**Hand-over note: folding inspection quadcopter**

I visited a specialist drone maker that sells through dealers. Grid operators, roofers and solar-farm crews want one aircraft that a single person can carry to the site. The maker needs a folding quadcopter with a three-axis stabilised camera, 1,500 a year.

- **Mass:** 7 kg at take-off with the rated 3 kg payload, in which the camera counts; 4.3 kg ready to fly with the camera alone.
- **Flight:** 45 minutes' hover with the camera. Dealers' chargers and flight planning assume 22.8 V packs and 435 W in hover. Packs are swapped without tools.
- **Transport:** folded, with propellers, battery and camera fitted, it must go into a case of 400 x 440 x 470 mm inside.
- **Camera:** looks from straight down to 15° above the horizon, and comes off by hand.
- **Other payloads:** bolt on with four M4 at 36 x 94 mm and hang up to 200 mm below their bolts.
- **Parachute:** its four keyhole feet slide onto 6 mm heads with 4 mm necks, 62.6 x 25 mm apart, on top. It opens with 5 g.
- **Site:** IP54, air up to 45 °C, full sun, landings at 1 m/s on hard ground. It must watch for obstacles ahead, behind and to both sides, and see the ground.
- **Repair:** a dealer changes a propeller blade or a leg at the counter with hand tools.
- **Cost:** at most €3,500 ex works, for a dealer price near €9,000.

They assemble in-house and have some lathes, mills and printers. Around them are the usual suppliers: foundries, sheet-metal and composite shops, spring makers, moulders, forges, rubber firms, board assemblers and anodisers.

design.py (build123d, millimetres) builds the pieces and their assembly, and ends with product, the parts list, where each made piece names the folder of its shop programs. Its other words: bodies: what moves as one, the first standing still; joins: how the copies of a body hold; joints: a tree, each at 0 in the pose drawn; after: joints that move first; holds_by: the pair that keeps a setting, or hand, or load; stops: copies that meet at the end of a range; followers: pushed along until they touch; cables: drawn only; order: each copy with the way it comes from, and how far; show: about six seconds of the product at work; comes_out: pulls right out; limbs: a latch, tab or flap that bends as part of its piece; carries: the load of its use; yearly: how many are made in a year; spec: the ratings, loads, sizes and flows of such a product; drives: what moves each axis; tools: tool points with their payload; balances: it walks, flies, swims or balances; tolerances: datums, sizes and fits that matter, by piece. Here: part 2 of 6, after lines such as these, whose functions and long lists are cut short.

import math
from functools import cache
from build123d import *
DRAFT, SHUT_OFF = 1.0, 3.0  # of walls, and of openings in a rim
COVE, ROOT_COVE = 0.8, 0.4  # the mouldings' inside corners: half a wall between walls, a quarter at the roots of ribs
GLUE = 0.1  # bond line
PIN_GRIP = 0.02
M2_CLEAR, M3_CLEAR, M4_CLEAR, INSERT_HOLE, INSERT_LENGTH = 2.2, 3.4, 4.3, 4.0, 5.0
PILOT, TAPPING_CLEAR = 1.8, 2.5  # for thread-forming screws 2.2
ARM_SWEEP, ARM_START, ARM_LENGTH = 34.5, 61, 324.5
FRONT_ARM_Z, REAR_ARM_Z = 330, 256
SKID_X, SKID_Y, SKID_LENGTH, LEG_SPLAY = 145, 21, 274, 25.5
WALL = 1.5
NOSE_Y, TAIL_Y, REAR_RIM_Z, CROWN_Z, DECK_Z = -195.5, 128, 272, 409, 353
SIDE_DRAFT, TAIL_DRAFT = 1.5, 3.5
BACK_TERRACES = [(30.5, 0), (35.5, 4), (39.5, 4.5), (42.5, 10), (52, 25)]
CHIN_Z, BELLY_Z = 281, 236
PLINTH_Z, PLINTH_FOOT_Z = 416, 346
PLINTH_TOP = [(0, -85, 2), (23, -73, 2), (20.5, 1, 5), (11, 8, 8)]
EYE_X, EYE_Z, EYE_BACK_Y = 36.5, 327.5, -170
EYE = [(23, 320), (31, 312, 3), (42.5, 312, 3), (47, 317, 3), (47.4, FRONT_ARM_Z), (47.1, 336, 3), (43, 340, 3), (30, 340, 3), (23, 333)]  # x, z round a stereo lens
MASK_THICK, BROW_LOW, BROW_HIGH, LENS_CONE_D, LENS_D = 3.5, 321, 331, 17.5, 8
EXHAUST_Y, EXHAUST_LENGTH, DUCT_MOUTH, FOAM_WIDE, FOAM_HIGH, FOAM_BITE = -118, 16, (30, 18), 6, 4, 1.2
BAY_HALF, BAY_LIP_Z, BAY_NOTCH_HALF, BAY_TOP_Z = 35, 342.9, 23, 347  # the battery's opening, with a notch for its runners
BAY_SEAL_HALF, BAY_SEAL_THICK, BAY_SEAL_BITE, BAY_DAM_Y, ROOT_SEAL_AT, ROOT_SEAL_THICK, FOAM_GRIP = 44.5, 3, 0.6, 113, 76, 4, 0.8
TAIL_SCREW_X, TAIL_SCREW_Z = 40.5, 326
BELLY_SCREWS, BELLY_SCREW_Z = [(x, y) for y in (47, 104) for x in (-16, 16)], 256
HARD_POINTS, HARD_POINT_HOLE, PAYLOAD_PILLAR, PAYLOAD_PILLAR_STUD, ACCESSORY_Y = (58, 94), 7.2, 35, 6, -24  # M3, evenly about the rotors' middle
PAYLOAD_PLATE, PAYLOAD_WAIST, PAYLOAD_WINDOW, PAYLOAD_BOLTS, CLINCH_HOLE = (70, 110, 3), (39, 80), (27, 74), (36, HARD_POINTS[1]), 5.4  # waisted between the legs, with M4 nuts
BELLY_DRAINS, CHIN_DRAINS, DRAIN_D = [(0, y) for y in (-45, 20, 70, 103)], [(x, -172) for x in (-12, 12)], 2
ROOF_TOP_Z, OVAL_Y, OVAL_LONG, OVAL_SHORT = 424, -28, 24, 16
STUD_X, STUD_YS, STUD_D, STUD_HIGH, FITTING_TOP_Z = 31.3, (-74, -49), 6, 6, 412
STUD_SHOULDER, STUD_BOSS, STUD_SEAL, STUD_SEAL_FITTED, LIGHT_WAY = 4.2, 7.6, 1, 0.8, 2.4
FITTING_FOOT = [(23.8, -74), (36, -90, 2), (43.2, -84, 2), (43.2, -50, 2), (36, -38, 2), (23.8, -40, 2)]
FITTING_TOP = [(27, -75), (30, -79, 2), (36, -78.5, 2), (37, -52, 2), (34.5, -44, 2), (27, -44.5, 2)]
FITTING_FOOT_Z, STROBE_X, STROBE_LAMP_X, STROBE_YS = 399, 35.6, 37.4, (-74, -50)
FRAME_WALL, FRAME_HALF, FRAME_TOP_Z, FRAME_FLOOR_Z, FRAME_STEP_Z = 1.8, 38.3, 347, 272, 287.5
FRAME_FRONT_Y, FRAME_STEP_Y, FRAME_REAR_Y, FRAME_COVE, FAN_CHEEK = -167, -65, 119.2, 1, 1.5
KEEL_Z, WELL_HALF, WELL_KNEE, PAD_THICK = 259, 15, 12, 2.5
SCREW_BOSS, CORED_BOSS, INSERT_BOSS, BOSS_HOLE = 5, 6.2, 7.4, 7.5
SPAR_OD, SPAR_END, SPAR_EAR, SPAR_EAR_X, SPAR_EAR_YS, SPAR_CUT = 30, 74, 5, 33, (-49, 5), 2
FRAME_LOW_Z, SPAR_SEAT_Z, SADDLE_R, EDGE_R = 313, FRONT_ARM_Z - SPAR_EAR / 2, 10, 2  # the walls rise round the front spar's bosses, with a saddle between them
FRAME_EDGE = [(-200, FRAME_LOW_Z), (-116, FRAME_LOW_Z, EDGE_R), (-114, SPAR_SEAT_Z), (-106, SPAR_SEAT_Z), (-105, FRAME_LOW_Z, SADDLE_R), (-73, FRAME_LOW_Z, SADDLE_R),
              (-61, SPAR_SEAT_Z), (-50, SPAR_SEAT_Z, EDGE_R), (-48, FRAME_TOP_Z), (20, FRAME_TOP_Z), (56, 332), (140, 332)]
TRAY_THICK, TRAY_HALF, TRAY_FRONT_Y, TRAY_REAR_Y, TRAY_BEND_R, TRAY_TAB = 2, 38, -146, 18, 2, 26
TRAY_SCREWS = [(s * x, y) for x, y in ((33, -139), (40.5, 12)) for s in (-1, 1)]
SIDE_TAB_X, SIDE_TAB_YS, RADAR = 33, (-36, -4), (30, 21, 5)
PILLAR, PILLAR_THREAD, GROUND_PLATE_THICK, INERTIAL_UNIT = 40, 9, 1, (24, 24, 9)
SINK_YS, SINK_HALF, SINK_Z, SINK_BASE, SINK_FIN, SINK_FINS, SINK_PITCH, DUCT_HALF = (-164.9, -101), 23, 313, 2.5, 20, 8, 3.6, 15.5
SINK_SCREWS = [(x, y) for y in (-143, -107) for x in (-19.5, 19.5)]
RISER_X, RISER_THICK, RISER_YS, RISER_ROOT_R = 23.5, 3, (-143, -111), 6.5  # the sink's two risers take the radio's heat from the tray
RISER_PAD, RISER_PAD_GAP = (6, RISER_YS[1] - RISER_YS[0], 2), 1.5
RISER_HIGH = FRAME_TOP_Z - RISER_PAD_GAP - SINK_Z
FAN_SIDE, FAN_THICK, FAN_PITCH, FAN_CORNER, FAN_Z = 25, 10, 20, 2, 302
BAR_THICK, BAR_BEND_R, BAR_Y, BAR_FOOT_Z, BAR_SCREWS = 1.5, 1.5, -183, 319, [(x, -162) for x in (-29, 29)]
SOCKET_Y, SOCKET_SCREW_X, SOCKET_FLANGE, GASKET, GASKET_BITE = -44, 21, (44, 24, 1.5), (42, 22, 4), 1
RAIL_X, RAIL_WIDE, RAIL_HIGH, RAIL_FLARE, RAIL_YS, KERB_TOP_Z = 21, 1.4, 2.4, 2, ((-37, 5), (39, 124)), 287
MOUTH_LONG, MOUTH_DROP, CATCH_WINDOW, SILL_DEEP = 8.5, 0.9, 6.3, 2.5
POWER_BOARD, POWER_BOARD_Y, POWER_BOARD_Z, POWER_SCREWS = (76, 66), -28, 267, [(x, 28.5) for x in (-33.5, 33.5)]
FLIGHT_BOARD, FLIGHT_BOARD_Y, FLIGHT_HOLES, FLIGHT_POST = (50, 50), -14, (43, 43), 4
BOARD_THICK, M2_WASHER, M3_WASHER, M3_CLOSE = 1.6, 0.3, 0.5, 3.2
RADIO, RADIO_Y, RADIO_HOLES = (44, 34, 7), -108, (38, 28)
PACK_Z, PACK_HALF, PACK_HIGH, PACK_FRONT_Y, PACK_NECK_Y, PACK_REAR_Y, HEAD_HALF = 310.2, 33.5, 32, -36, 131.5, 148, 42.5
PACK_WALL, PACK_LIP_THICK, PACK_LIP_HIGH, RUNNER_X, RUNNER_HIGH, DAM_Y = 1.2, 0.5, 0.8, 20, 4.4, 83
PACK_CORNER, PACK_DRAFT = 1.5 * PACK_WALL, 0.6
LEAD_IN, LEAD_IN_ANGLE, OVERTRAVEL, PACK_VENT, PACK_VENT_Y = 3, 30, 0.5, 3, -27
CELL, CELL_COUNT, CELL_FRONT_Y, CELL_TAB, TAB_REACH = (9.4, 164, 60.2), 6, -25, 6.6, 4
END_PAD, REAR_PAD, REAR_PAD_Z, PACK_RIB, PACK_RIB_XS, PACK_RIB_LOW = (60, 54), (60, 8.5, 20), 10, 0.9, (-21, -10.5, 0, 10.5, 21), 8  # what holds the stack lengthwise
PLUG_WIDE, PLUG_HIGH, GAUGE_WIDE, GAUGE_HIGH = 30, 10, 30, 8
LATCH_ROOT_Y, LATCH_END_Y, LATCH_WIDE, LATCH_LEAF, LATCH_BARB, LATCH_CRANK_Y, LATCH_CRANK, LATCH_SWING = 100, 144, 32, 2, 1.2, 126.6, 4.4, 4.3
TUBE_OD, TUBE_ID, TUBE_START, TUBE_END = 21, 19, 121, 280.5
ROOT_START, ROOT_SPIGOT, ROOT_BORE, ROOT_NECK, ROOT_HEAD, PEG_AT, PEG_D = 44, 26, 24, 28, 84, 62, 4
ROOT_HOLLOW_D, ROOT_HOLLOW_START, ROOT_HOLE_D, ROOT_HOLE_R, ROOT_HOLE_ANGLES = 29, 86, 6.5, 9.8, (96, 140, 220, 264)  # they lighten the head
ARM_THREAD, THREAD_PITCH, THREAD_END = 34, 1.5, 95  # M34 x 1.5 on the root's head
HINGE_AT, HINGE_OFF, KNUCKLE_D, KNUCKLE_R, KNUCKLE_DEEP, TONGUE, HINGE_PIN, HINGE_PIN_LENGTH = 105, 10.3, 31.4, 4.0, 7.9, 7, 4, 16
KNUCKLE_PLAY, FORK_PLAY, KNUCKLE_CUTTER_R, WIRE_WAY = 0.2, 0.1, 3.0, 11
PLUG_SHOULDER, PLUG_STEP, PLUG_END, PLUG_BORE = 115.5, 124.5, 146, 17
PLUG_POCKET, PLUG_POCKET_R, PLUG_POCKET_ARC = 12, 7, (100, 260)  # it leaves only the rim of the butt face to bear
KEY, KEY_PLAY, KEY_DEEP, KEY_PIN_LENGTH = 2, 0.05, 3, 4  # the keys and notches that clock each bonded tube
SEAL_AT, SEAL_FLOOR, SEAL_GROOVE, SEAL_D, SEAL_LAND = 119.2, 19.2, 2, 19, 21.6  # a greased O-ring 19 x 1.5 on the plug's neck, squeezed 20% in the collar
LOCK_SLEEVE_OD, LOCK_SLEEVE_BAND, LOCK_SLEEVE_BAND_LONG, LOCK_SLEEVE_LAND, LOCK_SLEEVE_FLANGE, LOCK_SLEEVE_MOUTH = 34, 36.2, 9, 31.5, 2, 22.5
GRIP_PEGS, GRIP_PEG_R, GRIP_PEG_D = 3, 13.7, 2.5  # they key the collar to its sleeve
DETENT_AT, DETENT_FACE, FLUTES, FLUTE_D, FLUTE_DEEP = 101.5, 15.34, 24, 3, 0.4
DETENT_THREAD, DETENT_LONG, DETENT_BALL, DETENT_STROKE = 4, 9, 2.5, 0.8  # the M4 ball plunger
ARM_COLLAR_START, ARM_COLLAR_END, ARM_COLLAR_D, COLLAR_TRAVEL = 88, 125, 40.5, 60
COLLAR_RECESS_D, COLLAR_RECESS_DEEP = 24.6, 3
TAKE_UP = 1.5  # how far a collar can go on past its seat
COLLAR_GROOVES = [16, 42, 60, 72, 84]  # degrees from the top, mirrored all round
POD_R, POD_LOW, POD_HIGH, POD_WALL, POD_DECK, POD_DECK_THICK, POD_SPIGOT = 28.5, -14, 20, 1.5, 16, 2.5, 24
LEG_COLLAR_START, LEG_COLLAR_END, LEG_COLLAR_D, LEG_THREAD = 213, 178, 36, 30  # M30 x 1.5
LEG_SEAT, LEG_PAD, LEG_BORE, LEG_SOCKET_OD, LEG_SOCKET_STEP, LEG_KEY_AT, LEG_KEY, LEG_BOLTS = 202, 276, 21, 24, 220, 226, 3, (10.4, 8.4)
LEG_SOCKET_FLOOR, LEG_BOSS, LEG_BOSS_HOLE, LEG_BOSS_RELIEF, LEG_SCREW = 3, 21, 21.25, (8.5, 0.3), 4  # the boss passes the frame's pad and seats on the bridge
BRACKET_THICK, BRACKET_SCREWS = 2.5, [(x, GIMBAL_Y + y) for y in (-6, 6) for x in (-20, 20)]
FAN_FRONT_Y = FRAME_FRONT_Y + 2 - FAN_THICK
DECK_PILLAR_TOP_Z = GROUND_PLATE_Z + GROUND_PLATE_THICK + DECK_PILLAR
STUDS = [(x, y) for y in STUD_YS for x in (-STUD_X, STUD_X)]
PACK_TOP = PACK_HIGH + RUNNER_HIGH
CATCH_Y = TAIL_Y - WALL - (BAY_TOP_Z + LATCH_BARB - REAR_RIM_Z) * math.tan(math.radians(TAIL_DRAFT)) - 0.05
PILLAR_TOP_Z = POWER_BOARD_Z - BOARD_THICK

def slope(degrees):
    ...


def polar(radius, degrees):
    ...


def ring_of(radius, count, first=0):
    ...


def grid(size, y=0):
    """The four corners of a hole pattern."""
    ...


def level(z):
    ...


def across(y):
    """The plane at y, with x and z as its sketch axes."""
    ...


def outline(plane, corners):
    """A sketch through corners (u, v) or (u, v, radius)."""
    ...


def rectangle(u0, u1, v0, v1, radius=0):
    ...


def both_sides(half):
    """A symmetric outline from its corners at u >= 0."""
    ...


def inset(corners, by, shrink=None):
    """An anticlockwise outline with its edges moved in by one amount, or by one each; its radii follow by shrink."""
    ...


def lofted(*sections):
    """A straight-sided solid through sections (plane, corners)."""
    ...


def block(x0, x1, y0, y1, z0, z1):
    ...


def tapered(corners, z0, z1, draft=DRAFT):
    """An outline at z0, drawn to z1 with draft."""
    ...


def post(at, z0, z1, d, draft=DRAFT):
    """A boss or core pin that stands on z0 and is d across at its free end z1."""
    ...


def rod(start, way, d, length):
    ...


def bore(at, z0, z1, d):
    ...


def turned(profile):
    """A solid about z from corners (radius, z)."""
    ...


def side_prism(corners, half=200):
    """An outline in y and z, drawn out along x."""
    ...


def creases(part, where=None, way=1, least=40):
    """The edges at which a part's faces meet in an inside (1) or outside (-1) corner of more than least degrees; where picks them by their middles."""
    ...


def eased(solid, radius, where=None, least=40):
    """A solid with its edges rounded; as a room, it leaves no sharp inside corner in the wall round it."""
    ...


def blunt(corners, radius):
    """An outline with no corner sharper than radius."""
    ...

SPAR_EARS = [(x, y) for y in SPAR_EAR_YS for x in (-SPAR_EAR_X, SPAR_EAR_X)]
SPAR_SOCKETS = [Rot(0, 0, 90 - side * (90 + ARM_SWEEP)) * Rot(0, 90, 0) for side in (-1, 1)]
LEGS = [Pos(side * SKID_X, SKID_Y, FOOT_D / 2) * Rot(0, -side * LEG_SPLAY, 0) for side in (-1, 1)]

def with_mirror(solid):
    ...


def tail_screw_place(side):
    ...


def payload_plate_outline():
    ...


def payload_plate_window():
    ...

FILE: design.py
def make_payload_plate():
    """The rated payload bolts under it, in the middle of the rotors, into steel nuts right beside the pillars: it rings at 170 Hz, well over the rotors' 90 Hz at most,
    and a landing at 13 g gives 75 MPa. Its plug passes the window.."""
    thick = PAYLOAD_PLATE[2]
    with BuildPart() as plate:
        extrude(outline(Plane.XY, payload_plate_outline()), thick)
        extrude(outline(Plane.XY, payload_plate_window()), thick, mode=Mode.SUBTRACT)
        add([bore(at, 0, thick, d) for holes, d in ((HARD_POINTS, M3_CLEAR), (PAYLOAD_BOLTS, CLINCH_HOLE)) for at in grid(holes)], mode=Mode.SUBTRACT)
    return plate.part


def mask_outline():
    """The two eyes and the brow between them."""
    return both_sides([(23.5, BROW_LOW, 2), *EYE[1:4], *EYE[5:8], (22.5, BROW_HIGH, 2)])


def make_nose_mask():
    with BuildPart() as mask:
        add(lofted((across(NOSE_Y - GLUE), mask_outline()), (across(NOSE_Y - MASK_THICK + 1.3), inset(mask_outline(), 0.1)), (across(NOSE_Y - MASK_THICK), inset(mask_outline(), 1.5))))
        cone = turned([(0, -1), (5.1, -1), (5.1, 0.9), (LENS_D / 2, 0.9), (LENS_D / 2, 1.8), (6, 1.9), (LENS_CONE_D / 2, MASK_THICK), (LENS_CONE_D / 2, 5), (0, 5)])
        add([cone.moved(Pos(x, NOSE_Y, EYE_Z) * Rot(90, 0, 0)) for x in (-EYE_X, EYE_X)], mode=Mode.SUBTRACT)
    return mask.part


def roof_body(wall=0):
    """The dark panel over the satellite antenna: a low tent with a ridge along its middle."""
    plan = blunt(inset(both_sides(PLINTH_TOP), 0.7 + wall), 1.3)
    with BuildPart() as body:
        add(tapered(plan, PLINTH_Z + GLUE - wall, ROOF_TOP_Z + 1, 10))
        crest = [(-100, 405), (20, 405), (20, 418.5), (-12, ROOF_TOP_Z, 40), (-44, ROOF_TOP_Z, 60), (-100, 417.8)]
        add(lofted(*[(Plane.YZ.offset(x), inset(crest, wall + abs(x) * 0.05, wall)) for x in (-26, 0, 26)]), mode=Mode.INTERSECT)
    return body.part


def oval(z, grow=0):
    with BuildSketch(level(z)) as sketch, Locations((0, OVAL_Y)):
        Ellipse(OVAL_LONG / 2 + grow, OVAL_SHORT / 2 + grow)
    return sketch.sketch


def make_roof_panel():
    with BuildPart() as panel:
        add(roof_body())
        add(eased(roof_body(WALL), COVE, lambda at: at.Z > PLINTH_Z), mode=Mode.SUBTRACT)
        loft([oval(ROOF_TOP_Z - 3.4, 0.8), oval(ROOF_TOP_Z - 1.4, 4.4)], ruled=True)  # the window's ledge, which runs out into the wall
        extrude(oval(ROOF_TOP_Z - 2), 3, mode=Mode.SUBTRACT)
        fillet(creases(panel.part), 3 * GLUE)
        extrude(oval(PLINTH_Z, -1.6), 7, mode=Mode.SUBTRACT)
    return panel.part


def make_roof_window():
    with BuildPart() as window:
        extrude(oval(ROOF_TOP_Z - 2 + GLUE, -GLUE), 2 - GLUE)
    return window.part


def shoulder_line():
    """What the shell fills under a shoulder fitting, in x and z."""
    steps = [(x, CROWN_Z - drop) for x, drop in BACK_TERRACES[:3]]
    return [(10, 390), (60, 390), (60, steps[-1][1]), *steps[::-1], (10, CROWN_Z)]


def strobe_notch(gap=0):
    return tapered([(STROBE_X + gap, STROBE_YS[0] + 2 + gap), (46, STROBE_YS[0] - 3 + gap), (46, STROBE_YS[1] + 3 - gap), (STROBE_X + gap, STROBE_YS[1] - 2 - gap)], FITTING_FOOT_Z, FITTING_TOP_Z + 2, -1)


def make_right_fitting():
    with BuildPart() as fitting:
        add(lofted((level(FITTING_FOOT_Z), FITTING_FOOT), (level(FITTING_TOP_Z), FITTING_TOP)))
        extrude(outline(across(-100), shoulder_line()), -80, mode=Mode.SUBTRACT)
        add(strobe_notch(), mode=Mode.SUBTRACT)
        add([post((STUD_X, y), FITTING_TOP_Z + 1, FITTING_FOOT_Z, STUD_SHOULDER + 0.05, 0.6) for y in STUD_YS], mode=Mode.SUBTRACT)
    return fitting.part


def make_left_fitting():
    with BuildPart() as fitting:
        add(make_right_fitting().mirror(Plane.YZ))
    return fitting.part


def strobe_section():
    return [(STROBE_X + 0.05, CROWN_Z - 3.9), (39.5, CROWN_Z - 4.4), (41.2, CROWN_Z - 4.4), (40.4, CROWN_Z - 1), (37.4, FITTING_TOP_Z - 0.6), (STROBE_X + 0.15, FITTING_TOP_Z - 0.6)]


def make_strobe_lens():
    with BuildPart() as lens:
        extrude(outline(across(0), strobe_section()), 20, both=True)
        add(strobe_notch(0.3).moved(Pos(-0.45, -sum(STROBE_YS) / 2, 0)), mode=Mode.INTERSECT)
    return lens.part


STUD_SEAT, STUD_THREAD, STUD_RELIEF, STUD_SLOT, STUD_SLOT_DEEP = FITTING_TOP_Z - DECK_PILLAR_TOP_Z, 7, (2.3, 1.1), 0.8, 1.2
STUD_SHANK = STUD_SEAT + STUD_THREAD
STUD_NECK, STUD_NECK_ZS = 4, (2, 4)


def stud_profile():
    return [(0, -STUD_SHANK), (1.15, -STUD_SHANK), (1.5, 0.35 - STUD_SHANK), (1.5, -STUD_SEAT), (STUD_SHOULDER / 2, -STUD_SEAT), (STUD_SHOULDER / 2, STUD_SEAL_FITTED),
            (STUD_D / 2, STUD_SEAL_FITTED), (STUD_D / 2, STUD_HIGH - 0.5), (STUD_D / 2 - 0.5, STUD_HIGH), (0, STUD_HIGH)]


def make_mount_stud():
    """Its shoulder seats on a deck pillar, and its head holds the upper shell down through a sealing washer; the keyhole foot of a parachute or loudspeaker slides into its neck."""
    with BuildPart() as stud:
        revolve(outline(Plane.XZ, stud_profile()), Axis.Z)
        revolve(outline(Plane.XZ, rectangle(STUD_RELIEF[0] / 2, STUD_D, -STUD_SEAT - STUD_RELIEF[1], -STUD_SEAT)), Axis.Z, mode=Mode.SUBTRACT)
        revolve(outline(Plane.XZ, rectangle(STUD_NECK / 2, STUD_D, *STUD_NECK_ZS)), Axis.Z, mode=Mode.SUBTRACT)
        with Locations((0, 0, STUD_HIGH)):
            Box(STUD_D, STUD_SLOT, 2 * STUD_SLOT_DEEP, mode=Mode.SUBTRACT)
    return stud.part


# ======== Structure inside the fuselage

def frame_half(z):
    return FRAME_HALF - (FRAME_TOP_Z - z) * slope(DRAFT)


def pad_z(x):
    """Height of the face of the pad that a leg socket's boss passes."""
    middle = (LEGS[1] * Pos(0, 0, LEG_PAD)).position
    return middle.Z + (x - middle.X) * slope(LEG_SPLAY)


def frame_trough(y0, y1, floor, radius, wall=0, low=None):
    """A length of the frame whose floor starts at y0, drawn down to that floor or to low."""
    top = FRAME_TOP_Z + 20 + wall
    lean = (top - floor) * slope(DRAFT)
    return tapered(rectangle(wall - frame_half(top), frame_half(top) - wall, y0 + wall - lean, y1, radius and radius + lean), top, low or floor + wall)


@cache
def frame_body(wall=0):
    """The frame's trough as a solid, or with wall the room inside it."""
    inner = FRAME_COVE * (wall == FRAME_WALL)
    lift = wall * PAD_THICK / FRAME_WALL / math.cos(math.radians(LEG_SPLAY))
    vee = both_sides([(WELL_KNEE, pad_z(WELL_KNEE) + lift), (50, pad_z(50) + lift), (50, 290)])
    well = frame_trough(SKID_Y - WELL_HALF, SKID_Y + WELL_HALF + 1.8 - wall, KEEL_Z - 4, 1.6 * inner, wall) & lofted((across(0), vee), (across(50), vee))
    with BuildPart() as body:
        for room in (frame_trough(FRAME_FRONT_Y, 0, FRAME_STEP_Z, 3.4 - wall, wall), frame_trough(FRAME_STEP_Y, 200, FRAME_FLOOR_Z, 1.6 * inner, wall)):
            add(eased(room, inner, lambda at: at.Z < FRAME_TOP_Z))
        add(eased(well, inner / 2, lambda at: at.Z < FRAME_FLOOR_Z + 1))
        if not wall:
            fillet(creases(body.part), COVE)
    return body.part


def above_frame():
    return side_prism([*FRAME_EDGE, (400, FRAME_EDGE[-1][1]), (400, 500), (-400, 500), (-400, FRAME_EDGE[0][1])])


def behind_frame():
    """The frame ends on the tail wall."""
    y = TAIL_Y - WALL - 0.03
    return side_prism([(y - (z - REAR_RIM_Z) * slope(TAIL_DRAFT), z) for z in (400, 250)] + [(400, 250), (400, 400)])


def spar_bosses(end):
    return [(x, end * (ARM_START - y)) for x, y in SPAR_EARS]


def frame_pilasters():
    """Bosses on the walls, hollow from outside: place, the way to the wall in degrees, top, diameter, hole."""
    return [*[(at, 90 - math.copysign(90, at[0]), SPAR_SEAT_Z, INSERT_BOSS, INSERT_HOLE) for at in spar_bosses(-1)],
            *[(at, 90 - math.copysign(90, at[0]), FRAME_TOP_Z, 5.6, PILOT) for at in TRAY_SCREWS[:2]],
            *[(at, -90, BAR_FOOT_Z, 5.6, PILOT) for at in BAR_SCREWS]]


def pilaster(at, way, top, d, reach):
    plan = [(-d / 2, -d / 2, d / 2 - 0.2), (reach, -d / 2), (reach, d / 2), (-d / 2, d / 2, d / 2 - 0.2)]
    return tapered(plan, top, KEEL_Z, -0.6).moved(Pos(*at) * Rot(0, 0, way))


def frame_posts():
    """Posts that rise from the floors: place, foot, top."""
    return [*[(at, FRAME_STEP_Z + FRAME_WALL, SINK_Z) for at in SINK_SCREWS],
            *[((x, SOCKET_Y), FRAME_FLOOR_Z + FRAME_WALL, PACK_Z - PLUG_HIGH / 2 - 1) for x in (-SOCKET_SCREW_X, SOCKET_SCREW_X)]]


def hard_point_z(at):
    """The front pillars clamp the power board."""
    return POWER_BOARD_Z if at[1] < 0 else PILLAR_TOP_Z


def frame_feet():
    """Bosses that hang from the floors: place, root, end, diameter, hole."""
    return [*[(at, FRAME_FLOOR_Z, REAR_ARM_Z + SPAR_EAR / 2, INSERT_BOSS, INSERT_HOLE) for at in spar_bosses(1)],
            *[(at, FRAME_STEP_Z, CHIN_Z + WALL, INSERT_BOSS, INSERT_HOLE) for at in BRACKET_SCREWS],
            *[(at, FRAME_FLOOR_Z, BELLY_SCREW_Z, INSERT_BOSS, INSERT_HOLE) for at in BELLY_SCREWS],
            *[(at, FRAME_FLOOR_Z, hard_point_z(at), INSERT_BOSS, INSERT_HOLE) for at in grid(HARD_POINTS)],
            *[((x, POWER_BOARD_Y + y), FRAME_FLOOR_Z, POWER_BOARD_Z, SCREW_BOSS, PILOT) for x, y in POWER_SCREWS]]


def frame_cores():
    """What is formed from below: the hollows under the bosses, and the holes in the feet."""
    cores = [*[pilaster(at, way, top - BOSS_HOLE - FRAME_WALL, d - 3, 9) for at, way, top, d, _ in frame_pilasters()],
             *[post(at, foot - FRAME_WALL - 1, top - BOSS_HOLE - FRAME_WALL, CORED_BOSS - 3, 0.6) for at, foot, top in frame_posts()],
             *[bore(at, end - 1, min(end + BOSS_HOLE - 1, root + 0.7), hole) for at, root, end, _, hole in frame_feet()]]
    return [tip_eased(core, -1) for core in cores]


def tip_eased(core, end):
    """A core with its lowest (0) or highest (-1) edge rounded."""
    with BuildPart() as pin:
        add(core)
        fillet(pin.faces().sort_by(Axis.Z)[end].edges(), ROOT_COVE)
    return pin.part


def foot_cores(grow=0):
    """The long feet are hollow from above."""
    return [tip_eased(post(at, root + FRAME_WALL + 2, end + BOSS_HOLE + 1 - grow, d - 3.4 + 2 * grow), 0) for at, root, end, d, _ in frame_feet() if root - end > 10]


def frame_foot(at, root, end, d):
    """A boss that hangs from a floor, with a fillet at its root as far as the floor reaches."""
    r = d / 2 + (root - end) * slope(DRAFT)
    boss = turned([(0, end), (d / 2, end), (r, root, ROOT_COVE), (r + 2 * ROOT_COVE, root), (r + 2 * ROOT_COVE, root + 0.5), (0, root + 0.5)])
    return boss.moved(Pos(*at)) & frame_trough(FRAME_FRONT_Y, 200, FRAME_STEP_Z, 0, low=BELLY_SCREW_Z - 1)


def beside_frame():
    """Above the low front wall the tray's right pilaster leans in, so that the mould's halves meet on a slope along its slot."""
    z = FRAME_EDGE[0][1]
    lean = [(frame_half(z), z), (60, z), (60, z + 40), (frame_half(z) - 40 * slope(SHUT_OFF), z + 40)]
    return extrude(outline(across(FRAME_EDGE[1][0] - 2 * EDGE_R), lean), 150, dir=(0, -1, 0))


def before_cheeks():
    """All that lies over the slope of the cheeks beside the fan."""
    step, top = FRAME_STEP_Z + FRAME_WALL, FRAME_EDGE[0][1]
    return side_prism([(-400, step), (FAN_FRONT_Y, step), (FRAME_FRONT_Y - 2, top), (FRAME_FRONT_Y - 2, top + 5), (-400, top + 5)])


def fan_notch():
    notch = tapered(rectangle(-FAN_SIDE / 2 - 0.2, FAN_SIDE / 2 + 0.2, -230, FRAME_FRONT_Y + 3.6), FRAME_STEP_Z + FRAME_WALL, 350, -0.6)
    return eased(notch, ROOT_COVE, lambda at: at.Z < FAN_Z and abs(at.X) > 1)


def frame_drillings():
    """Start, direction, diameter and depth of the holes that don't lie along the pull."""
    holes = [(pad.origin, pad.z_dir, LEG_BOSS_HOLE, PAD_THICK + 7.5) for pad in (Plane(leg * Pos(0, 0, LEG_PAD)) for leg in LEGS)]
    tails = [Plane(tail_screw_place(side) * Pos(0, 0, -WALL)) for side in (-1, 1)]
    return holes + [(tail.origin, -tail.z_dir, PILOT, 6) for tail in tails]

def make_centre_frame(drilled=True):
    step, floor, inside = FRAME_STEP_Z + FRAME_WALL, FRAME_FLOOR_Z + FRAME_WALL, frame_body(FRAME_WALL / 3)
    with BuildPart() as frame:
        add(frame_body())
        add(frame_body(FRAME_WALL), mode=Mode.SUBTRACT)
        # Lugs for the tray and the tail screws
        tray_lug = tapered(rectangle(frame_half(FRAME_TOP_Z) - 1.6, TRAY_SCREWS[3][0] + 2.8, TRAY_SCREWS[3][1] - 3, TRAY_SCREWS[3][1] + 3, 1), FRAME_TOP_Z + 2, FRAME_TOP_Z - 8)
        tail_lug = tapered(rectangle(frame_half(TAIL_SCREW_Z) - 1.6, TAIL_SCREW_X + 2.4, FRAME_REAR_Y, FRAME_REAR_Y + 9, 1), FRAME_EDGE[-1][1] + 2, TAIL_SCREW_Z - 2.6)
        add([lug for right in (tray_lug, tail_lug) for lug in with_mirror(eased(right, 0.6))])
        # The rim that presses on the exhaust's seal, and the sill that the battery's lower latch bears on
        half_x, half_y, rim_z = *[side / 2 + 1 for side in DUCT_MOUTH], CHIN_Z + WALL + FOAM_HIGH - FOAM_BITE
        rim = rectangle(-half_x, half_x, EXHAUST_Y - half_y, EXHAUST_Y + half_y, 4)
        add(tapered(inset(rim, -0.8), FRAME_STEP_Z + 0.5, rim_z))
        add(tapered(rectangle(-LATCH_WIDE / 2 - 4, LATCH_WIDE / 2 + 4, CATCH_Y + 0.05, TAIL_Y - WALL - 1, 1), FRAME_FLOOR_Z + 0.5, FRAME_FLOOR_Z - SILL_DEEP))
        fillet(creases(frame.part), ROOT_COVE)
        add([above_frame(), behind_frame()], mode=Mode.SUBTRACT)
        # The fan's shelf between two cheeks, the air duct with the bosses for the heat sink, and the bosses on the walls
        shelf = FAN_SIDE / 2 + FAN_CHEEK + 0.5
        add(tapered(rectangle(-shelf, shelf, FAN_FRONT_Y - 0.4, FRAME_FRONT_Y + 1), SINK_Z, FRAME_STEP_Z) - before_cheeks())
        duct = rectangle(-DUCT_HALF, DUCT_HALF, FRAME_FRONT_Y - 10, SINK_YS[1] + 0.2, FRAME_COVE)
        add((tapered(inset(duct, -2.2), step - 0.5, SINK_Z, 0.6) - tapered(duct, step - 1, SINK_Z + 1, -0.6)) & inside)
        add([pilaster(at, 90 + math.copysign(90, at[0]), SINK_Z, CORED_BOSS, 3) & inside for at in SINK_SCREWS])
        add([pilaster(at, way, top, d, 6) & (frame_body() if way != -90 else inside) for at, way, top, d, _ in frame_pilasters()])
        fillet(creases(frame.part, lambda at: at.Y < SOCKET_Y and at.Z < SINK_Z - 1), ROOT_COVE)
        # The battery socket's posts with the gussets that hold them against the pack, and the kerb that stops it and turns water from the socket
        seat = PACK_Z - PLUG_HIGH / 2 - 2
        add([post(at, foot - 0.5, top, CORED_BOSS, 0.6) for at, foot, top in frame_posts() if at not in SINK_SCREWS])
        ahead = tapered(rectangle(SOCKET_SCREW_X - 1, SOCKET_SCREW_X + 1, FRAME_STEP_Y + 0.5, SOCKET_Y - 2), floor - 0.5, seat, 0.6)
        add(with_mirror(ahead & side_prism([(FRAME_STEP_Y - 5, floor - 5), (0, floor - 5), (0, seat), (SOCKET_Y - 4, seat), (FRAME_STEP_Y + 3, step - 1), (FRAME_STEP_Y - 5, step - 1)])))
        add(with_mirror(tapered(rectangle(SOCKET_SCREW_X + 2, FRAME_HALF, SOCKET_Y - 1, SOCKET_Y + 1), floor - 0.5, seat, 0.6) & inside))
        add(tapered(rectangle(-FRAME_HALF, FRAME_HALF, PACK_FRONT_Y - 0.1 - FRAME_WALL, PACK_FRONT_Y - 0.1), floor - 0.5, KERB_TOP_Z, 0.6) & inside)
        add(with_mirror(tapered(rectangle(SOCKET_SCREW_X - 0.9, SOCKET_SCREW_X + 0.9, SOCKET_Y + 2, PACK_FRONT_Y - 1), floor - 0.5, KERB_TOP_Z - 1, 0.6)))
        # Flared rails for the battery's runners, and the dams that turn the splash which enters under the pack
        for front, rear in RAIL_YS:
            line = [(RAIL_X + RAIL_FLARE, rear), (RAIL_X, rear - 4 * RAIL_FLARE), (RAIL_X, front)]
            add(with_mirror(tapered([*line, *[(x + RAIL_WIDE, y) for x, y in line[::-1]]], floor - MOUTH_DROP, floor + RAIL_HIGH, 0.6)))
        dam = rectangle(RAIL_X + 0.7, FRAME_HALF, BAY_DAM_Y, BAY_DAM_Y + RAIL_WIDE)
        add(with_mirror(tapered(dam, floor - 0.5, floor + RUNNER_HIGH - 0.5, 0.6) & inside))
        fillet(creases(frame.part, lambda at: at.Y > FRAME_STEP_Y and floor - 0.1 < at.Z < seat - 1 and abs(at.Z - floor - RAIL_HIGH) > 0.1), ROOT_COVE)
        mouth = [(TAIL_Y - WALL - MOUTH_LONG, floor), (TAIL_Y - WALL, floor - MOUTH_DROP), (TAIL_Y - WALL, floor + 1), (TAIL_Y - WALL - MOUTH_LONG, floor + 1)]
        add(side_prism(mouth, RAIL_X + 0.4), mode=Mode.SUBTRACT)
        add([fan_notch(), *with_mirror(beside_frame())], mode=Mode.SUBTRACT)
        # Feet, and the bosses' holes
        add([frame_foot(at, root, end, d) for at, root, end, d, _ in frame_feet()])
        holes = [*[(at, top, hole) for at, _, top, _, hole in frame_pilasters()], *[(at, top, PILOT) for at, _, top in frame_posts()], *[(at, FRAME_TOP_Z, PILOT) for at in TRAY_SCREWS[2:]]]
        add([*[tip_eased(bore(at, top + 1, top - BOSS_HOLE + 1, hole), 0) for at, top, hole in holes], *frame_cores(), *foot_cores()], mode=Mode.SUBTRACT)
        # Exhaust, wire ways and lightening windows
        add(tapered(inset(rim, 1.3), step + 1, rim_z - 1, -DRAFT), mode=Mode.SUBTRACT)
        with BuildSketch(level(FRAME_STEP_Z - 1)), Locations((0, -80)):
            RectangleRounded(44, 20, 4)
        extrude(amount=FRAME_WALL + 2, mode=Mode.SUBTRACT)
        with BuildSketch(level(FRAME_FLOOR_Z - 1)):
            with Locations((0, -54.5)):
                RectangleRounded(34, 10, 3)
            with Locations((0, SOCKET_Y - 4)):
                RectangleRounded(30, 16, 3)
            with Locations((0, 67)):
                RectangleRounded(28, 26, 5)
            with Locations((0, CATCH_Y + 0.05 - CATCH_WINDOW / 2)):
                Rectangle(LATCH_WIDE + 1.6, CATCH_WINDOW)
        extrude(amount=FRAME_WALL + 2, mode=Mode.SUBTRACT)
        add(bore((0, SKID_Y + WELL_HALF - 3.4), KEEL_Z - 5, FRAME_FLOOR_Z, DRAIN_D), mode=Mode.SUBTRACT)
        if drilled:
            add([rod(start - way, way, d, depth + 1) for start, way, d, depth in frame_drillings()], mode=Mode.SUBTRACT)
    return frame.part


def make_spar_half():
    """Two of these clamp a pair of roots in a V and tie them to the frame; the back is open for the wires."""
    def pipes(d, end):
        return with_mirror(bore((0, 0), -12, end, d).moved(SPAR_SOCKETS[1]) & block(0, 100, -100, 100, -30, 30))

    front, rear = SPAR_EAR_YS
    web = both_sides([(0, -21), (SPAR_EAR_X - 10, -35), (SPAR_EAR_X - 4.5, front - 4.5, 3), (SPAR_EAR_X + 4.5, front - 4.5, 4), (SPAR_EAR_X + 12, -SPAR_EAR_X * slope(ARM_SWEEP)), (SPAR_EAR_X + 4.5, rear - 3), (SPAR_EAR_X + 4.5, rear + 4.5, 4), (SPAR_EAR_X - 4.5, rear + 4.5, 4), (SPAR_EAR_X - 8, SPAR_CUT)])
    pegs = [(side * polar(PEG_AT, ARM_SWEEP)[0], -polar(PEG_AT, ARM_SWEEP)[1]) for side in (-1, 1)]
    with BuildPart() as spar:
        add(pipes(SPAR_OD, SPAR_END))
        add(side_prism([(SPAR_CUT, 0), (SPAR_CUT - 0.6, 30), (-100, 30), (-100, 0)]), mode=Mode.INTERSECT)
        extrude(outline(Plane.XY, web), SPAR_EAR / 2)
        add(pipes(ROOT_SPIGOT + GLUE, SPAR_END + 1), mode=Mode.SUBTRACT)
        add([post(at, ROOT_SPIGOT / 2 + 0.5, ROOT_SPIGOT / 2 - 2, PEG_D - 0.15, 0.6) for at in pegs])
        add([bore(at, 0, SPAR_EAR, M3_CLEAR) for at in SPAR_EARS], mode=Mode.SUBTRACT)
    return spar.part


def flange(origin, along, angle, wide, long, thick=TRAY_THICK, radius=TRAY_BEND_R):
    """A tab bent up by angle; its bend starts at origin on the sheet's underside and runs out toward along."""
    with BuildPart() as tab:
        with BuildSketch(Plane(origin, along, Vector(along).cross(Vector(0, 0, 1)))):
            with BuildLine():
                inner = CenterArc((0, radius + thick), radius, -90, angle)
                outer = CenterArc((0, radius + thick), radius + thick, -90, angle)
                run = Vector(*polar(long, angle))
                Polyline(inner @ 1, inner @ 1 + run, outer @ 1 + run, outer @ 1)
                Line(inner @ 0, outer @ 0)
            make_face()
        extrude(amount=wide / 2, both=True)
    return tab.part


def tray_tabs():
    """Where each radar's tab starts, the way it runs, and its angle: all four look level."""
    side_y = sum(SIDE_TAB_YS) / 2
    return [((0, TRAY_FRONT_Y, 0), (0, -1, 0), 90), ((-SIDE_BEND_X, side_y, 0), (-1, 0, 0), 90), ((SIDE_BEND_X, side_y, 0), (1, 0, 0), 90), ((0, TRAY_REAR_Y, 0), (0, 1, 0), 90)]


TAB_WIDE, SIDE_BEND_X = SIDE_TAB_YS[1] - SIDE_TAB_YS[0], SIDE_TAB_X - TRAY_BEND_R - TRAY_THICK


def tray_outline():
    x, y = TRAY_SCREWS[3]
    return both_sides([(TRAY_HALF, TRAY_FRONT_Y + 2, 3), (TRAY_HALF, SIDE_TAB_YS[0] - 2, 1), (SIDE_BEND_X - 2, SIDE_TAB_YS[0] - 2), (SIDE_BEND_X - 2, SIDE_TAB_YS[1] + 2),
                       (TRAY_HALF, SIDE_TAB_YS[1] + 2, 1), (x + 3.5, y - 4, 2), (x + 3.5, TRAY_REAR_Y - 2, 2)])


def tray_holes():
    return [*[(at, TAPPING_CLEAR) for at in TRAY_SCREWS], *[(at, M3_CLEAR) for at in STUDS + spar_bosses(-1)], *[(at, 2) for at in grid(FLIGHT_HOLES, FLIGHT_BOARD_Y) + grid(RADIO_HOLES, RADIO_Y)]]


def tray_windows():
    return [rectangle(-16, 16, -87, -42, 5), rectangle(-16, 16, -34, 6, 5), rectangle(-26, 26, -139, -127, 4)]


def make_avionics_tray():
    with BuildPart() as tray:
        extrude(outline(Plane.XY, tray_outline()), TRAY_THICK)
        for origin, along, angle in tray_tabs():
            extrude(outline(Plane(origin, along, (0, 0, 1)), rectangle(-3, 0, -TAB_WIDE / 2, TAB_WIDE / 2)), TRAY_THICK)
            add(flange(origin, along, angle, TAB_WIDE, TRAY_TAB))
        for window in tray_windows():
            extrude(outline(Plane.XY, window), TRAY_THICK, mode=Mode.SUBTRACT)
        add([bore(at, 0, TRAY_THICK, d) for at, d in tray_holes()], mode=Mode.SUBTRACT)
    return tray.part


def ground_plate_outline():
    return rectangle(-STROBE_LAMP_X - 2.4, STROBE_LAMP_X + 2.4, STUD_YS[0] - 6, STUD_YS[1] + 6, 4)


def make_ground_plate():
    """Screens the satellite antenna from the boards below."""
    with BuildPart() as plate:
        extrude(outline(Plane.XY, ground_plate_outline()), GROUND_PLATE_THICK)
        add([bore(at, 0, GROUND_PLATE_THICK, M3_CLOSE) for at in STUDS], mode=Mode.SUBTRACT)
    return plate.part


BAR_HALF, BAR_HIGH, BAR_FOOT_HALF, BAR_REAR_Y = 42, 11.5, 33, -157


def bar_foot_outline():
    start = BAR_Y + BAR_THICK + BAR_BEND_R
    return both_sides([(BAR_FOOT_HALF, start), (BAR_FOOT_HALF, BAR_REAR_Y, 2), (25, BAR_REAR_Y, 2), (25, -168, 2)])


def make_stereo_bar():
    """Keeps the two forward cameras in line."""
    start = BAR_Y + BAR_THICK + BAR_BEND_R
    with BuildPart() as bar:
        extrude(outline(Plane.XY, bar_foot_outline()), BAR_THICK)
        add(flange((0, start, 0), (0, -1, 0), 90, 2 * BAR_FOOT_HALF, 2, BAR_THICK, BAR_BEND_R))
        low = BAR_THICK + BAR_BEND_R + 1
        extrude(outline(across(BAR_Y), rectangle(-BAR_HALF, BAR_HALF, low, low + BAR_HIGH - 1, 1.5)), -BAR_THICK)
        add([bore(at, 0, BAR_THICK, TAPPING_CLEAR) for at in BAR_SCREWS], mode=Mode.SUBTRACT)
    return bar.part


def sink_section():
    fins = [corner for k in range(SINK_FINS) for x in [(k - (SINK_FINS - 1) / 2) * SINK_PITCH] for corner in ((x - 0.6, 0), (x - 0.5, -SINK_FIN), (x + 0.5, -SINK_FIN), (x + 0.6, 0))]
    wall, lip, under = RISER_X + RISER_THICK, RISER_X + RISER_PAD[0], RISER_HIGH - RISER_THICK
    return [*fins, *both_sides([(wall, 0), (wall, under), (lip, under), (lip, RISER_HIGH), (RISER_X, RISER_HIGH), (RISER_X, SINK_BASE)])]


def make_heat_sink():
    """The computer lies on its base, and the tray with the radio on its risers. These are cut back at both ends, to pass the stereo bar and the spar."""
    with BuildPart() as sink:
        extrude(outline(across(SINK_YS[1]), sink_section()), SINK_YS[1] - SINK_YS[0])
        for ys in ((SINK_YS[0] - 10, RISER_YS[0]), (RISER_YS[1], SINK_YS[1] + 10)):
            add(block(-50, 50, *ys, SINK_BASE, RISER_HIGH), mode=Mode.SUBTRACT)
            for xs in ((-50, -SINK_HALF), (SINK_HALF, 50)):
                extrude(outline(Plane.XY, rectangle(*xs, *ys, RISER_ROOT_R)), SINK_BASE, mode=Mode.SUBTRACT)
        add([bore(at, 0, SINK_BASE, TAPPING_CLEAR) for at in SINK_SCREWS], mode=Mode.SUBTRACT)
    return sink.part


# ======== Battery

def pack_lead_in():
    """All that lies under the ramp over the pack's nose and runners."""
    return side_prism([(PACK_FRONT_Y - 1, -5), (200, -5), (200, 60), *[(PACK_FRONT_Y + y, PACK_HIGH - LEAD_IN + y * slope(LEAD_IN_ANGLE)) for y in (30, -1)]])


@cache
def pack_body(wall=0):
    """The upper half of the pack as a solid, or with wall the room inside it."""
    def section(y, drop, radius):
        half, top = PACK_HALF - drop - wall, PACK_HIGH - drop - wall
        return across(y), both_sides([(half + wall * slope(PACK_DRAFT), -wall), (half - top * slope(PACK_DRAFT), top, radius - wall)])

    knee, inner = PACK_FRONT_Y + LEAD_IN / slope(LEAD_IN_ANGLE) + wall * slope(LEAD_IN_ANGLE / 2), PACK_CORNER - PACK_WALL
    case = lofted(section(knee - 2 * LEAD_IN / slope(LEAD_IN_ANGLE), 2 * LEAD_IN, 2 * PACK_CORNER), section(knee, 0, PACK_CORNER), section(PACK_NECK_Y + 8, 0, PACK_CORNER))
    nose = side_prism([(PACK_FRONT_Y + wall + z * slope(PACK_DRAFT), z) for z in (40, -5)] + [(200, -5), (200, 40)])
    head = both_sides([(HEAD_HALF, PACK_NECK_Y, 2), (HEAD_HALF, PACK_REAR_Y - 6, 3), (HEAD_HALF - 5, PACK_REAR_Y, 3)])
    steps = ((-wall, wall), (PACK_HIGH + 0.7 - wall, wall + 0.5), (PACK_HIGH + 1.5 - wall, 1.4 + wall))
    with BuildPart() as body:
        add(eased(case & nose, PACK_CORNER - wall, lambda at: at.Y < knee and at.Z > 1))
        if not wall:
            runners = with_mirror(tapered(rectangle(RUNNER_X - 0.8, RUNNER_X + 0.8, knee - 0.5, PACK_NECK_Y - 3), PACK_HIGH - 0.5, PACK_TOP, 2))
            add([runner & pack_lead_in().moved(Pos(0, 0.5, 0)) for runner in runners])
            add(tapered(rectangle(-RUNNER_X, RUNNER_X, DAM_Y - 0.6, DAM_Y + 0.6), PACK_HIGH - 0.5, PACK_TOP - 0.4, 2))  # stops the rain that enters over the latch
            fillet(creases(body.part), ROOT_COVE)
        add(eased(lofted(*[(level(z), blunt(inset(head, by), 2 * inner)) for z, by in steps]), inner * bool(wall), lambda at: at.Z > PACK_HIGH - 2, 30))
        if not wall:
            fillet(creases(body.part, lambda at: at.Y > PACK_NECK_Y - 1), inner)
    return body.part


def pack_notches():
    return [tapered(rectangle(-PLUG_WIDE / 2 - GLUE, PLUG_WIDE / 2 + GLUE, PACK_FRONT_Y - 60, PACK_FRONT_Y + 3), PLUG_HIGH / 2 + GLUE, -0.5, -SHUT_OFF),
            tapered(rectangle(-GAUGE_WIDE / 2 - GLUE, GAUGE_WIDE / 2 + GLUE, PACK_REAR_Y - 3, PACK_REAR_Y + 60), GAUGE_HIGH / 2 + GLUE, -0.5, -SHUT_OFF)]


def pack_lip(gap=0):
    """The lip along the right wall, or with gap the rebate that takes it in the other half."""
    inner = PACK_HALF - PACK_WALL
    return tapered(rectangle(inner - 8 * gap, inner + PACK_LIP_THICK + gap, PACK_FRONT_Y + 8 - 3 * gap, PACK_NECK_Y - 4 + 3 * gap), 0, -PACK_LIP_HIGH - 2 * gap, 2)


def make_battery_half():
    """Two of these are welded round the cells."""
    with BuildPart() as half:
        add(pack_body())
        add([pack_body(PACK_WALL), *pack_notches(), pack_lip(0.05).rotate(Axis.Y, 180), bore((0, PACK_VENT_Y), PACK_HIGH - 2, PACK_HIGH + 1, PACK_VENT)], mode=Mode.SUBTRACT)
        add(pack_lip())
        board_front = CELL_FRONT_Y - TAB_REACH - BOARD_THICK  # ribs back the manager between the cells' tabs
        ribs = [rectangle(x - PACK_RIB / 2, x + PACK_RIB / 2, PACK_FRONT_Y - 1, board_front - 0.2) for x in PACK_RIB_XS]
        add([tapered(rib, PACK_RIB_LOW, PACK_HIGH, -0.5) & pack_body(PACK_WALL / 2) for rib in ribs])
        fillet(creases(half.part, lambda at: at.Y < board_front - 1 and at.Z > PACK_RIB_LOW + 1), ROOT_COVE)
    return half.part


def latch_section():
    foot, top, tip, crank = PACK_HIGH + GLUE, PACK_TOP - 0.2, BAY_TOP_Z + LATCH_BARB - PACK_Z, LATCH_CRANK_Y + 0.8
    under = top - LATCH_LEAF
    return [(LATCH_ROOT_Y - 14, foot), (LATCH_ROOT_Y, foot), (LATCH_ROOT_Y, under, 1), (crank, under), (crank + LATCH_CRANK, under + LATCH_CRANK), (LATCH_END_Y, under + LATCH_CRANK), (LATCH_END_Y, top + LATCH_CRANK),
            (LATCH_CRANK_Y + LATCH_CRANK, top + LATCH_CRANK), (LATCH_CRANK_Y, top), (CATCH_Y, top), (CATCH_Y, tip), (CATCH_Y - 0.6, tip), (CATCH_Y - 5, top), (LATCH_ROOT_Y - 4, top), (LATCH_ROOT_Y - 14, foot + 1.4)]


def make_battery_latch():
    """One catches behind the tail wall and one in the frame's floor. The pack comes out only when both ends are pinched, with 7.6 N each."""
    with BuildPart() as latch:
        extrude(outline(Plane.YZ, latch_section()), LATCH_WIDE / 2, both=True)
        plan = both_sides([(LATCH_WIDE / 2, LATCH_ROOT_Y - 14, 2), (LATCH_WIDE / 2, LATCH_END_Y, 3)])
        add(tapered(plan, PACK_HIGH, PACK_TOP + LATCH_CRANK), mode=Mode.INTERSECT)
    return latch.part


# ======== Arm folds. These pieces lie along z, with the fold toward +x and the pin along y.

KNUCKLE_WALL = HINGE_OFF - KNUCKLE_R - KNUCKLE_PLAY
KNUCKLE_FLAT, KNUCKLE_FLAT_START = HINGE_PIN_LENGTH / 2 + 0.5, HINGE_OFF - HINGE_PIN / 2 - KNUCKLE_CUTTER_R
FORK = TONGUE + FORK_PLAY
ROOT_FLOOR = HINGE_AT - KNUCKLE_DEEP - 2.5
ROOT_HOLES = [polar(ROOT_HOLE_R, angle) for angle in ROOT_HOLE_ANGLES]


def root_profile():
    tip = ROOT_SPIGOT / 2
    top, floor = HINGE_AT + KNUCKLE_R, ROOT_FLOOR
    return [(tip - 0.4, ROOT_START), (tip, ROOT_START + 0.4), (ROOT_SPIGOT / 2, SPAR_END), (ROOT_NECK / 2, SPAR_END), (ROOT_NECK / 2, ROOT_HEAD), (ARM_THREAD / 2, ROOT_HEAD),
            (ARM_THREAD / 2, THREAD_END - (ARM_THREAD - KNUCKLE_D) / 2), (KNUCKLE_D / 2, THREAD_END), (KNUCKLE_D / 2, top),
            (WIRE_WAY / 2, top), (WIRE_WAY / 2, floor), (ROOT_BORE / 2, floor), (ROOT_BORE / 2, ROOT_START)]


def knuckle(way, y0, y1):
    """A round-ended ear about the pin, pointing along way."""
    back = HINGE_AT - way * (KNUCKLE_DEEP + 1)
    with BuildPart() as ear:
        with BuildSketch(across(y1)):
            with Locations((HINGE_OFF, HINGE_AT)):
                Circle(KNUCKLE_R)
            with Locations((HINGE_OFF, (back + HINGE_AT) / 2)):
                Rectangle(2 * KNUCKLE_R, KNUCKLE_DEEP + 1)
        extrude(amount=y1 - y0)
    return ear.part


def make_arm_root():
    """The fixed half of a fold: a spigot, the lock sleeve's thread, a fork and the detent's seat.."""
    floor = HINGE_AT - KNUCKLE_DEEP
    with BuildPart() as root:
        revolve(outline(Plane.XZ, root_profile()), Axis.Z)
        add([bore((0, 0), ROOT_HOLLOW_START, ROOT_FLOOR, ROOT_HOLLOW_D), *[bore(at, ROOT_FLOOR, HINGE_AT + 1, ROOT_HOLE_D) for at in ROOT_HOLES]], mode=Mode.SUBTRACT)
        butt = block(-20, HINGE_OFF - KNUCKLE_R, -20, 20, floor - 1, HINGE_AT)
        add(block(-20, 20, -20, 20, floor, floor + 20) - butt - knuckle(1, -20, 20), mode=Mode.SUBTRACT)
        add(block(0, 20, -FORK / 2, FORK / 2, floor, floor + 20), mode=Mode.SUBTRACT)
        with BuildSketch(level(floor)), Locations(*[(KNUCKLE_FLAT_START + 10, way * (KNUCKLE_FLAT + 10)) for way in (-1, 1)]):
            RectangleRounded(20, 20, KNUCKLE_CUTTER_R)
        extrude(amount=20, mode=Mode.SUBTRACT)
        add([rod((HINGE_OFF, -20, HINGE_AT), (0, 1, 0), HINGE_PIN - PIN_GRIP, 40), rod((0, -20, PEG_AT), (0, 1, 0), PEG_D, 40)], mode=Mode.SUBTRACT)
        add(rod((0, 0, DETENT_AT), (-1, 0, 0), DETENT_THREAD, 20), mode=Mode.SUBTRACT)
    return root.part


KEY_PIN_AT = TUBE_START + KEY_DEEP - KEY / 2 - 0.3


def plug_profile():
    tip, body, neck, spigot, way = HINGE_AT - KNUCKLE_R, KNUCKLE_D / 2, TUBE_OD / 2, TUBE_ID / 2 - GLUE, WIRE_WAY / 2
    return [(body, tip), (body, PLUG_SHOULDER - 0.5), (body - 0.5, PLUG_SHOULDER), (neck, PLUG_SHOULDER), (neck, TUBE_START),
            (spigot, TUBE_START), (spigot, PLUG_END - 0.4), (spigot - 0.4, PLUG_END), (PLUG_BORE / 2, PLUG_END), (PLUG_BORE / 2, PLUG_STEP), (way, PLUG_STEP), (way, tip)]


def make_arm_plug():
    """The moving half of a fold: a tongue, the shoulder that the lock sleeve bears on and the tube's spigot.."""
    floor = HINGE_AT + KNUCKLE_DEEP
    with BuildPart() as plug:
        revolve(outline(Plane.XZ, plug_profile()), Axis.Z)
        revolve(outline(Plane.XZ, rectangle(SEAL_FLOOR / 2, TUBE_OD, SEAL_AT - SEAL_GROOVE / 2, SEAL_AT + SEAL_GROOVE / 2)), Axis.Z, mode=Mode.SUBTRACT)
        butt = block(-20, KNUCKLE_WALL, -20, 20, HINGE_AT, floor + 1)
        web = block(0, HINGE_OFF, -TONGUE / 2, TONGUE / 2, HINGE_AT, floor + 1)
        add(block(-20, 20, -20, 20, floor - 20, floor) - butt - web - knuckle(-1, -TONGUE / 2, TONGUE / 2), mode=Mode.SUBTRACT)
        add([bore((KNUCKLE_WALL, way * (TONGUE / 2 + KNUCKLE_CUTTER_R)), floor, floor - 20, 2 * KNUCKLE_CUTTER_R) for way in (-1, 1)], mode=Mode.SUBTRACT)
        with BuildSketch(level(floor)):
            first, last = PLUG_POCKET_ARC
            with BuildLine(mode=Mode.PRIVATE):
                way = CenterArc((0, 0), PLUG_POCKET_R, first, last - first)
            SlotArc(way, PLUG_POCKET)
        extrude(amount=-KNUCKLE_DEEP, mode=Mode.SUBTRACT)
        add([rod((HINGE_OFF, -20, HINGE_AT), (0, 1, 0), HINGE_PIN - PIN_GRIP, 40), rod((0, 0, KEY_PIN_AT), (0, 1, 0), KEY - PIN_GRIP, 20)], mode=Mode.SUBTRACT)
    return plug.part


def collar(d, inside):
    """A ribbed nut with its mouth on z = 0, round a bore of corners (radius, z)."""
    r, long = d / 2, inside[-1][1]
    with BuildPart() as nut:
        revolve(outline(Plane.XZ, [*inside, (r - 6, long), (r - 4.2, long - 2.2), (r - 3.4, long - 3.4), (r - 2, long - 4.2), (r - 0.35, long - 7), (r, 0)]), Axis.Z)
        groove = lofted((level(1.5), both_sides([(0.5, r - 0.9, 0.6), (1.1, r + 0.5)])), (level(long - 3), both_sides([(0.9, r - 1.5, 1), (1.5, r + 0.5)])))
        add([groove.rotate(Axis.Z, half + way * angle) for angle in COLLAR_GROOVES for way in (-1, 1) for half in (0, 180)], mode=Mode.SUBTRACT)
    return nut.part


LOCK_SLEEVE_THREADED = (0, THREAD_END + 0.2 - ARM_COLLAR_START)
LOCK_SLEEVE_LONG = PLUG_SHOULDER + LOCK_SLEEVE_FLANGE - ARM_COLLAR_START
FLUTE_R, FLUTE_END = (LOCK_SLEEVE_LAND - FLUTE_D) / 2 + FLUTE_DEEP, DETENT_AT + TAKE_UP - ARM_COLLAR_START
LEG_COLLAR_THREADED = (2.5, LEG_COLLAR_START - LEG_SEAT + 3)


def lock_sleeve_bore():
    """The thread's core with its run-out, the lead-in and land for both barrels, and the flange."""
    flange, core, land, end = PLUG_SHOULDER - ARM_COLLAR_START, (ARM_THREAD - 1.08 * THREAD_PITCH) / 2, LOCK_SLEEVE_LAND / 2, LOCK_SLEEVE_THREADED[1]
    return [(core, end), (core, end + 1.5 * THREAD_PITCH), (land, end + 2.2 * THREAD_PITCH), (land, flange), (LOCK_SLEEVE_MOUTH / 2, flange)]


def lock_sleeve_outside():
    band, body = LOCK_SLEEVE_BAND / 2, LOCK_SLEEVE_OD / 2
    return [(body - 0.4, LOCK_SLEEVE_LONG), (body, LOCK_SLEEVE_LONG - 0.4), (body, LOCK_SLEEVE_BAND_LONG + band - body), (band, LOCK_SLEEVE_BAND_LONG), (band, 0)]


def make_lock_sleeve():
    """A union nut whose land spans the fold, close on both barrels. At 6 N m from the strap wrench and a friction of 0.15 its flange draws the butt faces together with 1.2 kN, which keeps them shut
    up to 9 N m, against 7 N m from the rotor at full thrust."""
    with BuildPart() as sleeve:
        inside = [*[(ARM_THREAD / 2, z) for z in LOCK_SLEEVE_THREADED], *lock_sleeve_bore(), (LOCK_SLEEVE_MOUTH / 2, LOCK_SLEEVE_LONG)]
        revolve(outline(Plane.XZ, [*inside, *lock_sleeve_outside()]), Axis.Z)
        with BuildSketch(), PolarLocations(FLUTE_R, FLUTES):
            Circle(FLUTE_D / 2)
        extrude(amount=FLUTE_END, mode=Mode.SUBTRACT)
        with Locations(level(LOCK_SLEEVE_LONG)), PolarLocations(GRIP_PEG_R, GRIP_PEGS):
            Hole(GRIP_PEG_D / 2, LOCK_SLEEVE_FLANGE)
    return sleeve.part


def make_arm_collar():
    """The ribbed grip, pegged and bonded on the lock sleeve. Its neck is the seal's land."""
    long, band, body, land, end = ARM_COLLAR_END - ARM_COLLAR_START, LOCK_SLEEVE_BAND / 2 + GLUE / 2, LOCK_SLEEVE_OD / 2 + GLUE / 2, SEAL_LAND / 2, LOCK_SLEEVE_LONG
    floor, step = long - COLLAR_RECESS_DEEP, LOCK_SLEEVE_BAND_LONG + 0.3
    inside = [(band + 0.12, 0), (band, step), (body + 0.24, step + 1), (body, end), (land + 0.4, end), (land + 0.02, end + 0.7), (land - 0.03, floor),
              (COLLAR_RECESS_D / 2, floor), (COLLAR_RECESS_D / 2 + 0.1, long)]
    with BuildPart() as grip:
        add(collar(ARM_COLLAR_D, inside))
        add([post(at, end, end - 1.6, GRIP_PEG_D - 0.2) for at in ring_of(GRIP_PEG_R, GRIP_PEGS)])
    return grip.part


def tube(outside, inside, length):
    with BuildPart() as piece:
        with BuildSketch():
            Circle(outside / 2)
            Circle(inside / 2, mode=Mode.SUBTRACT)
        extrude(amount=length)
    return piece.part


def notched_tube(outside, inside, length, first, last):
    """first, last: where the key notches lie at each end, in degrees from x."""
    with BuildPart() as piece:
        add(tube(outside, inside, length))
        for z, angles in ((0, first), (length - KEY_DEEP, last)):
            add([block(0, outside, -(KEY + KEY_PLAY) / 2, (KEY + KEY_PLAY) / 2, z, z + KEY_DEEP).rotate(Axis.Z, angle) for angle in angles], mode=Mode.SUBTRACT)
    return piece.part


def make_arm_tube(arm):
    """The angle between its two notches is what leans the motor."""
    return notched_tube(TUBE_OD, TUBE_ID, TUBE_END - TUBE_START, [90], [-arm.hand * (90 + arm.lean)])


# ======== Pods. The arm comes from -x.

POD_NECK = ARM_LENGTH - TUBE_END
ALONG_POD_ARM = Rot(0, -90, 0) * Rot(0, 0, 90)


def pod_room(wall=POD_WALL):
    return post((0, 0), POD_LOW - 1, POD_DECK - POD_DECK_THICK * wall / POD_WALL, 2 * (POD_R - wall) - 1.5, 0.8)

def pod_bore(past=0):
    return post((0, 0), POD_NECK + POD_SPIGOT + past, 20, 14.6, 0.6).moved(ALONG_POD_ARM)
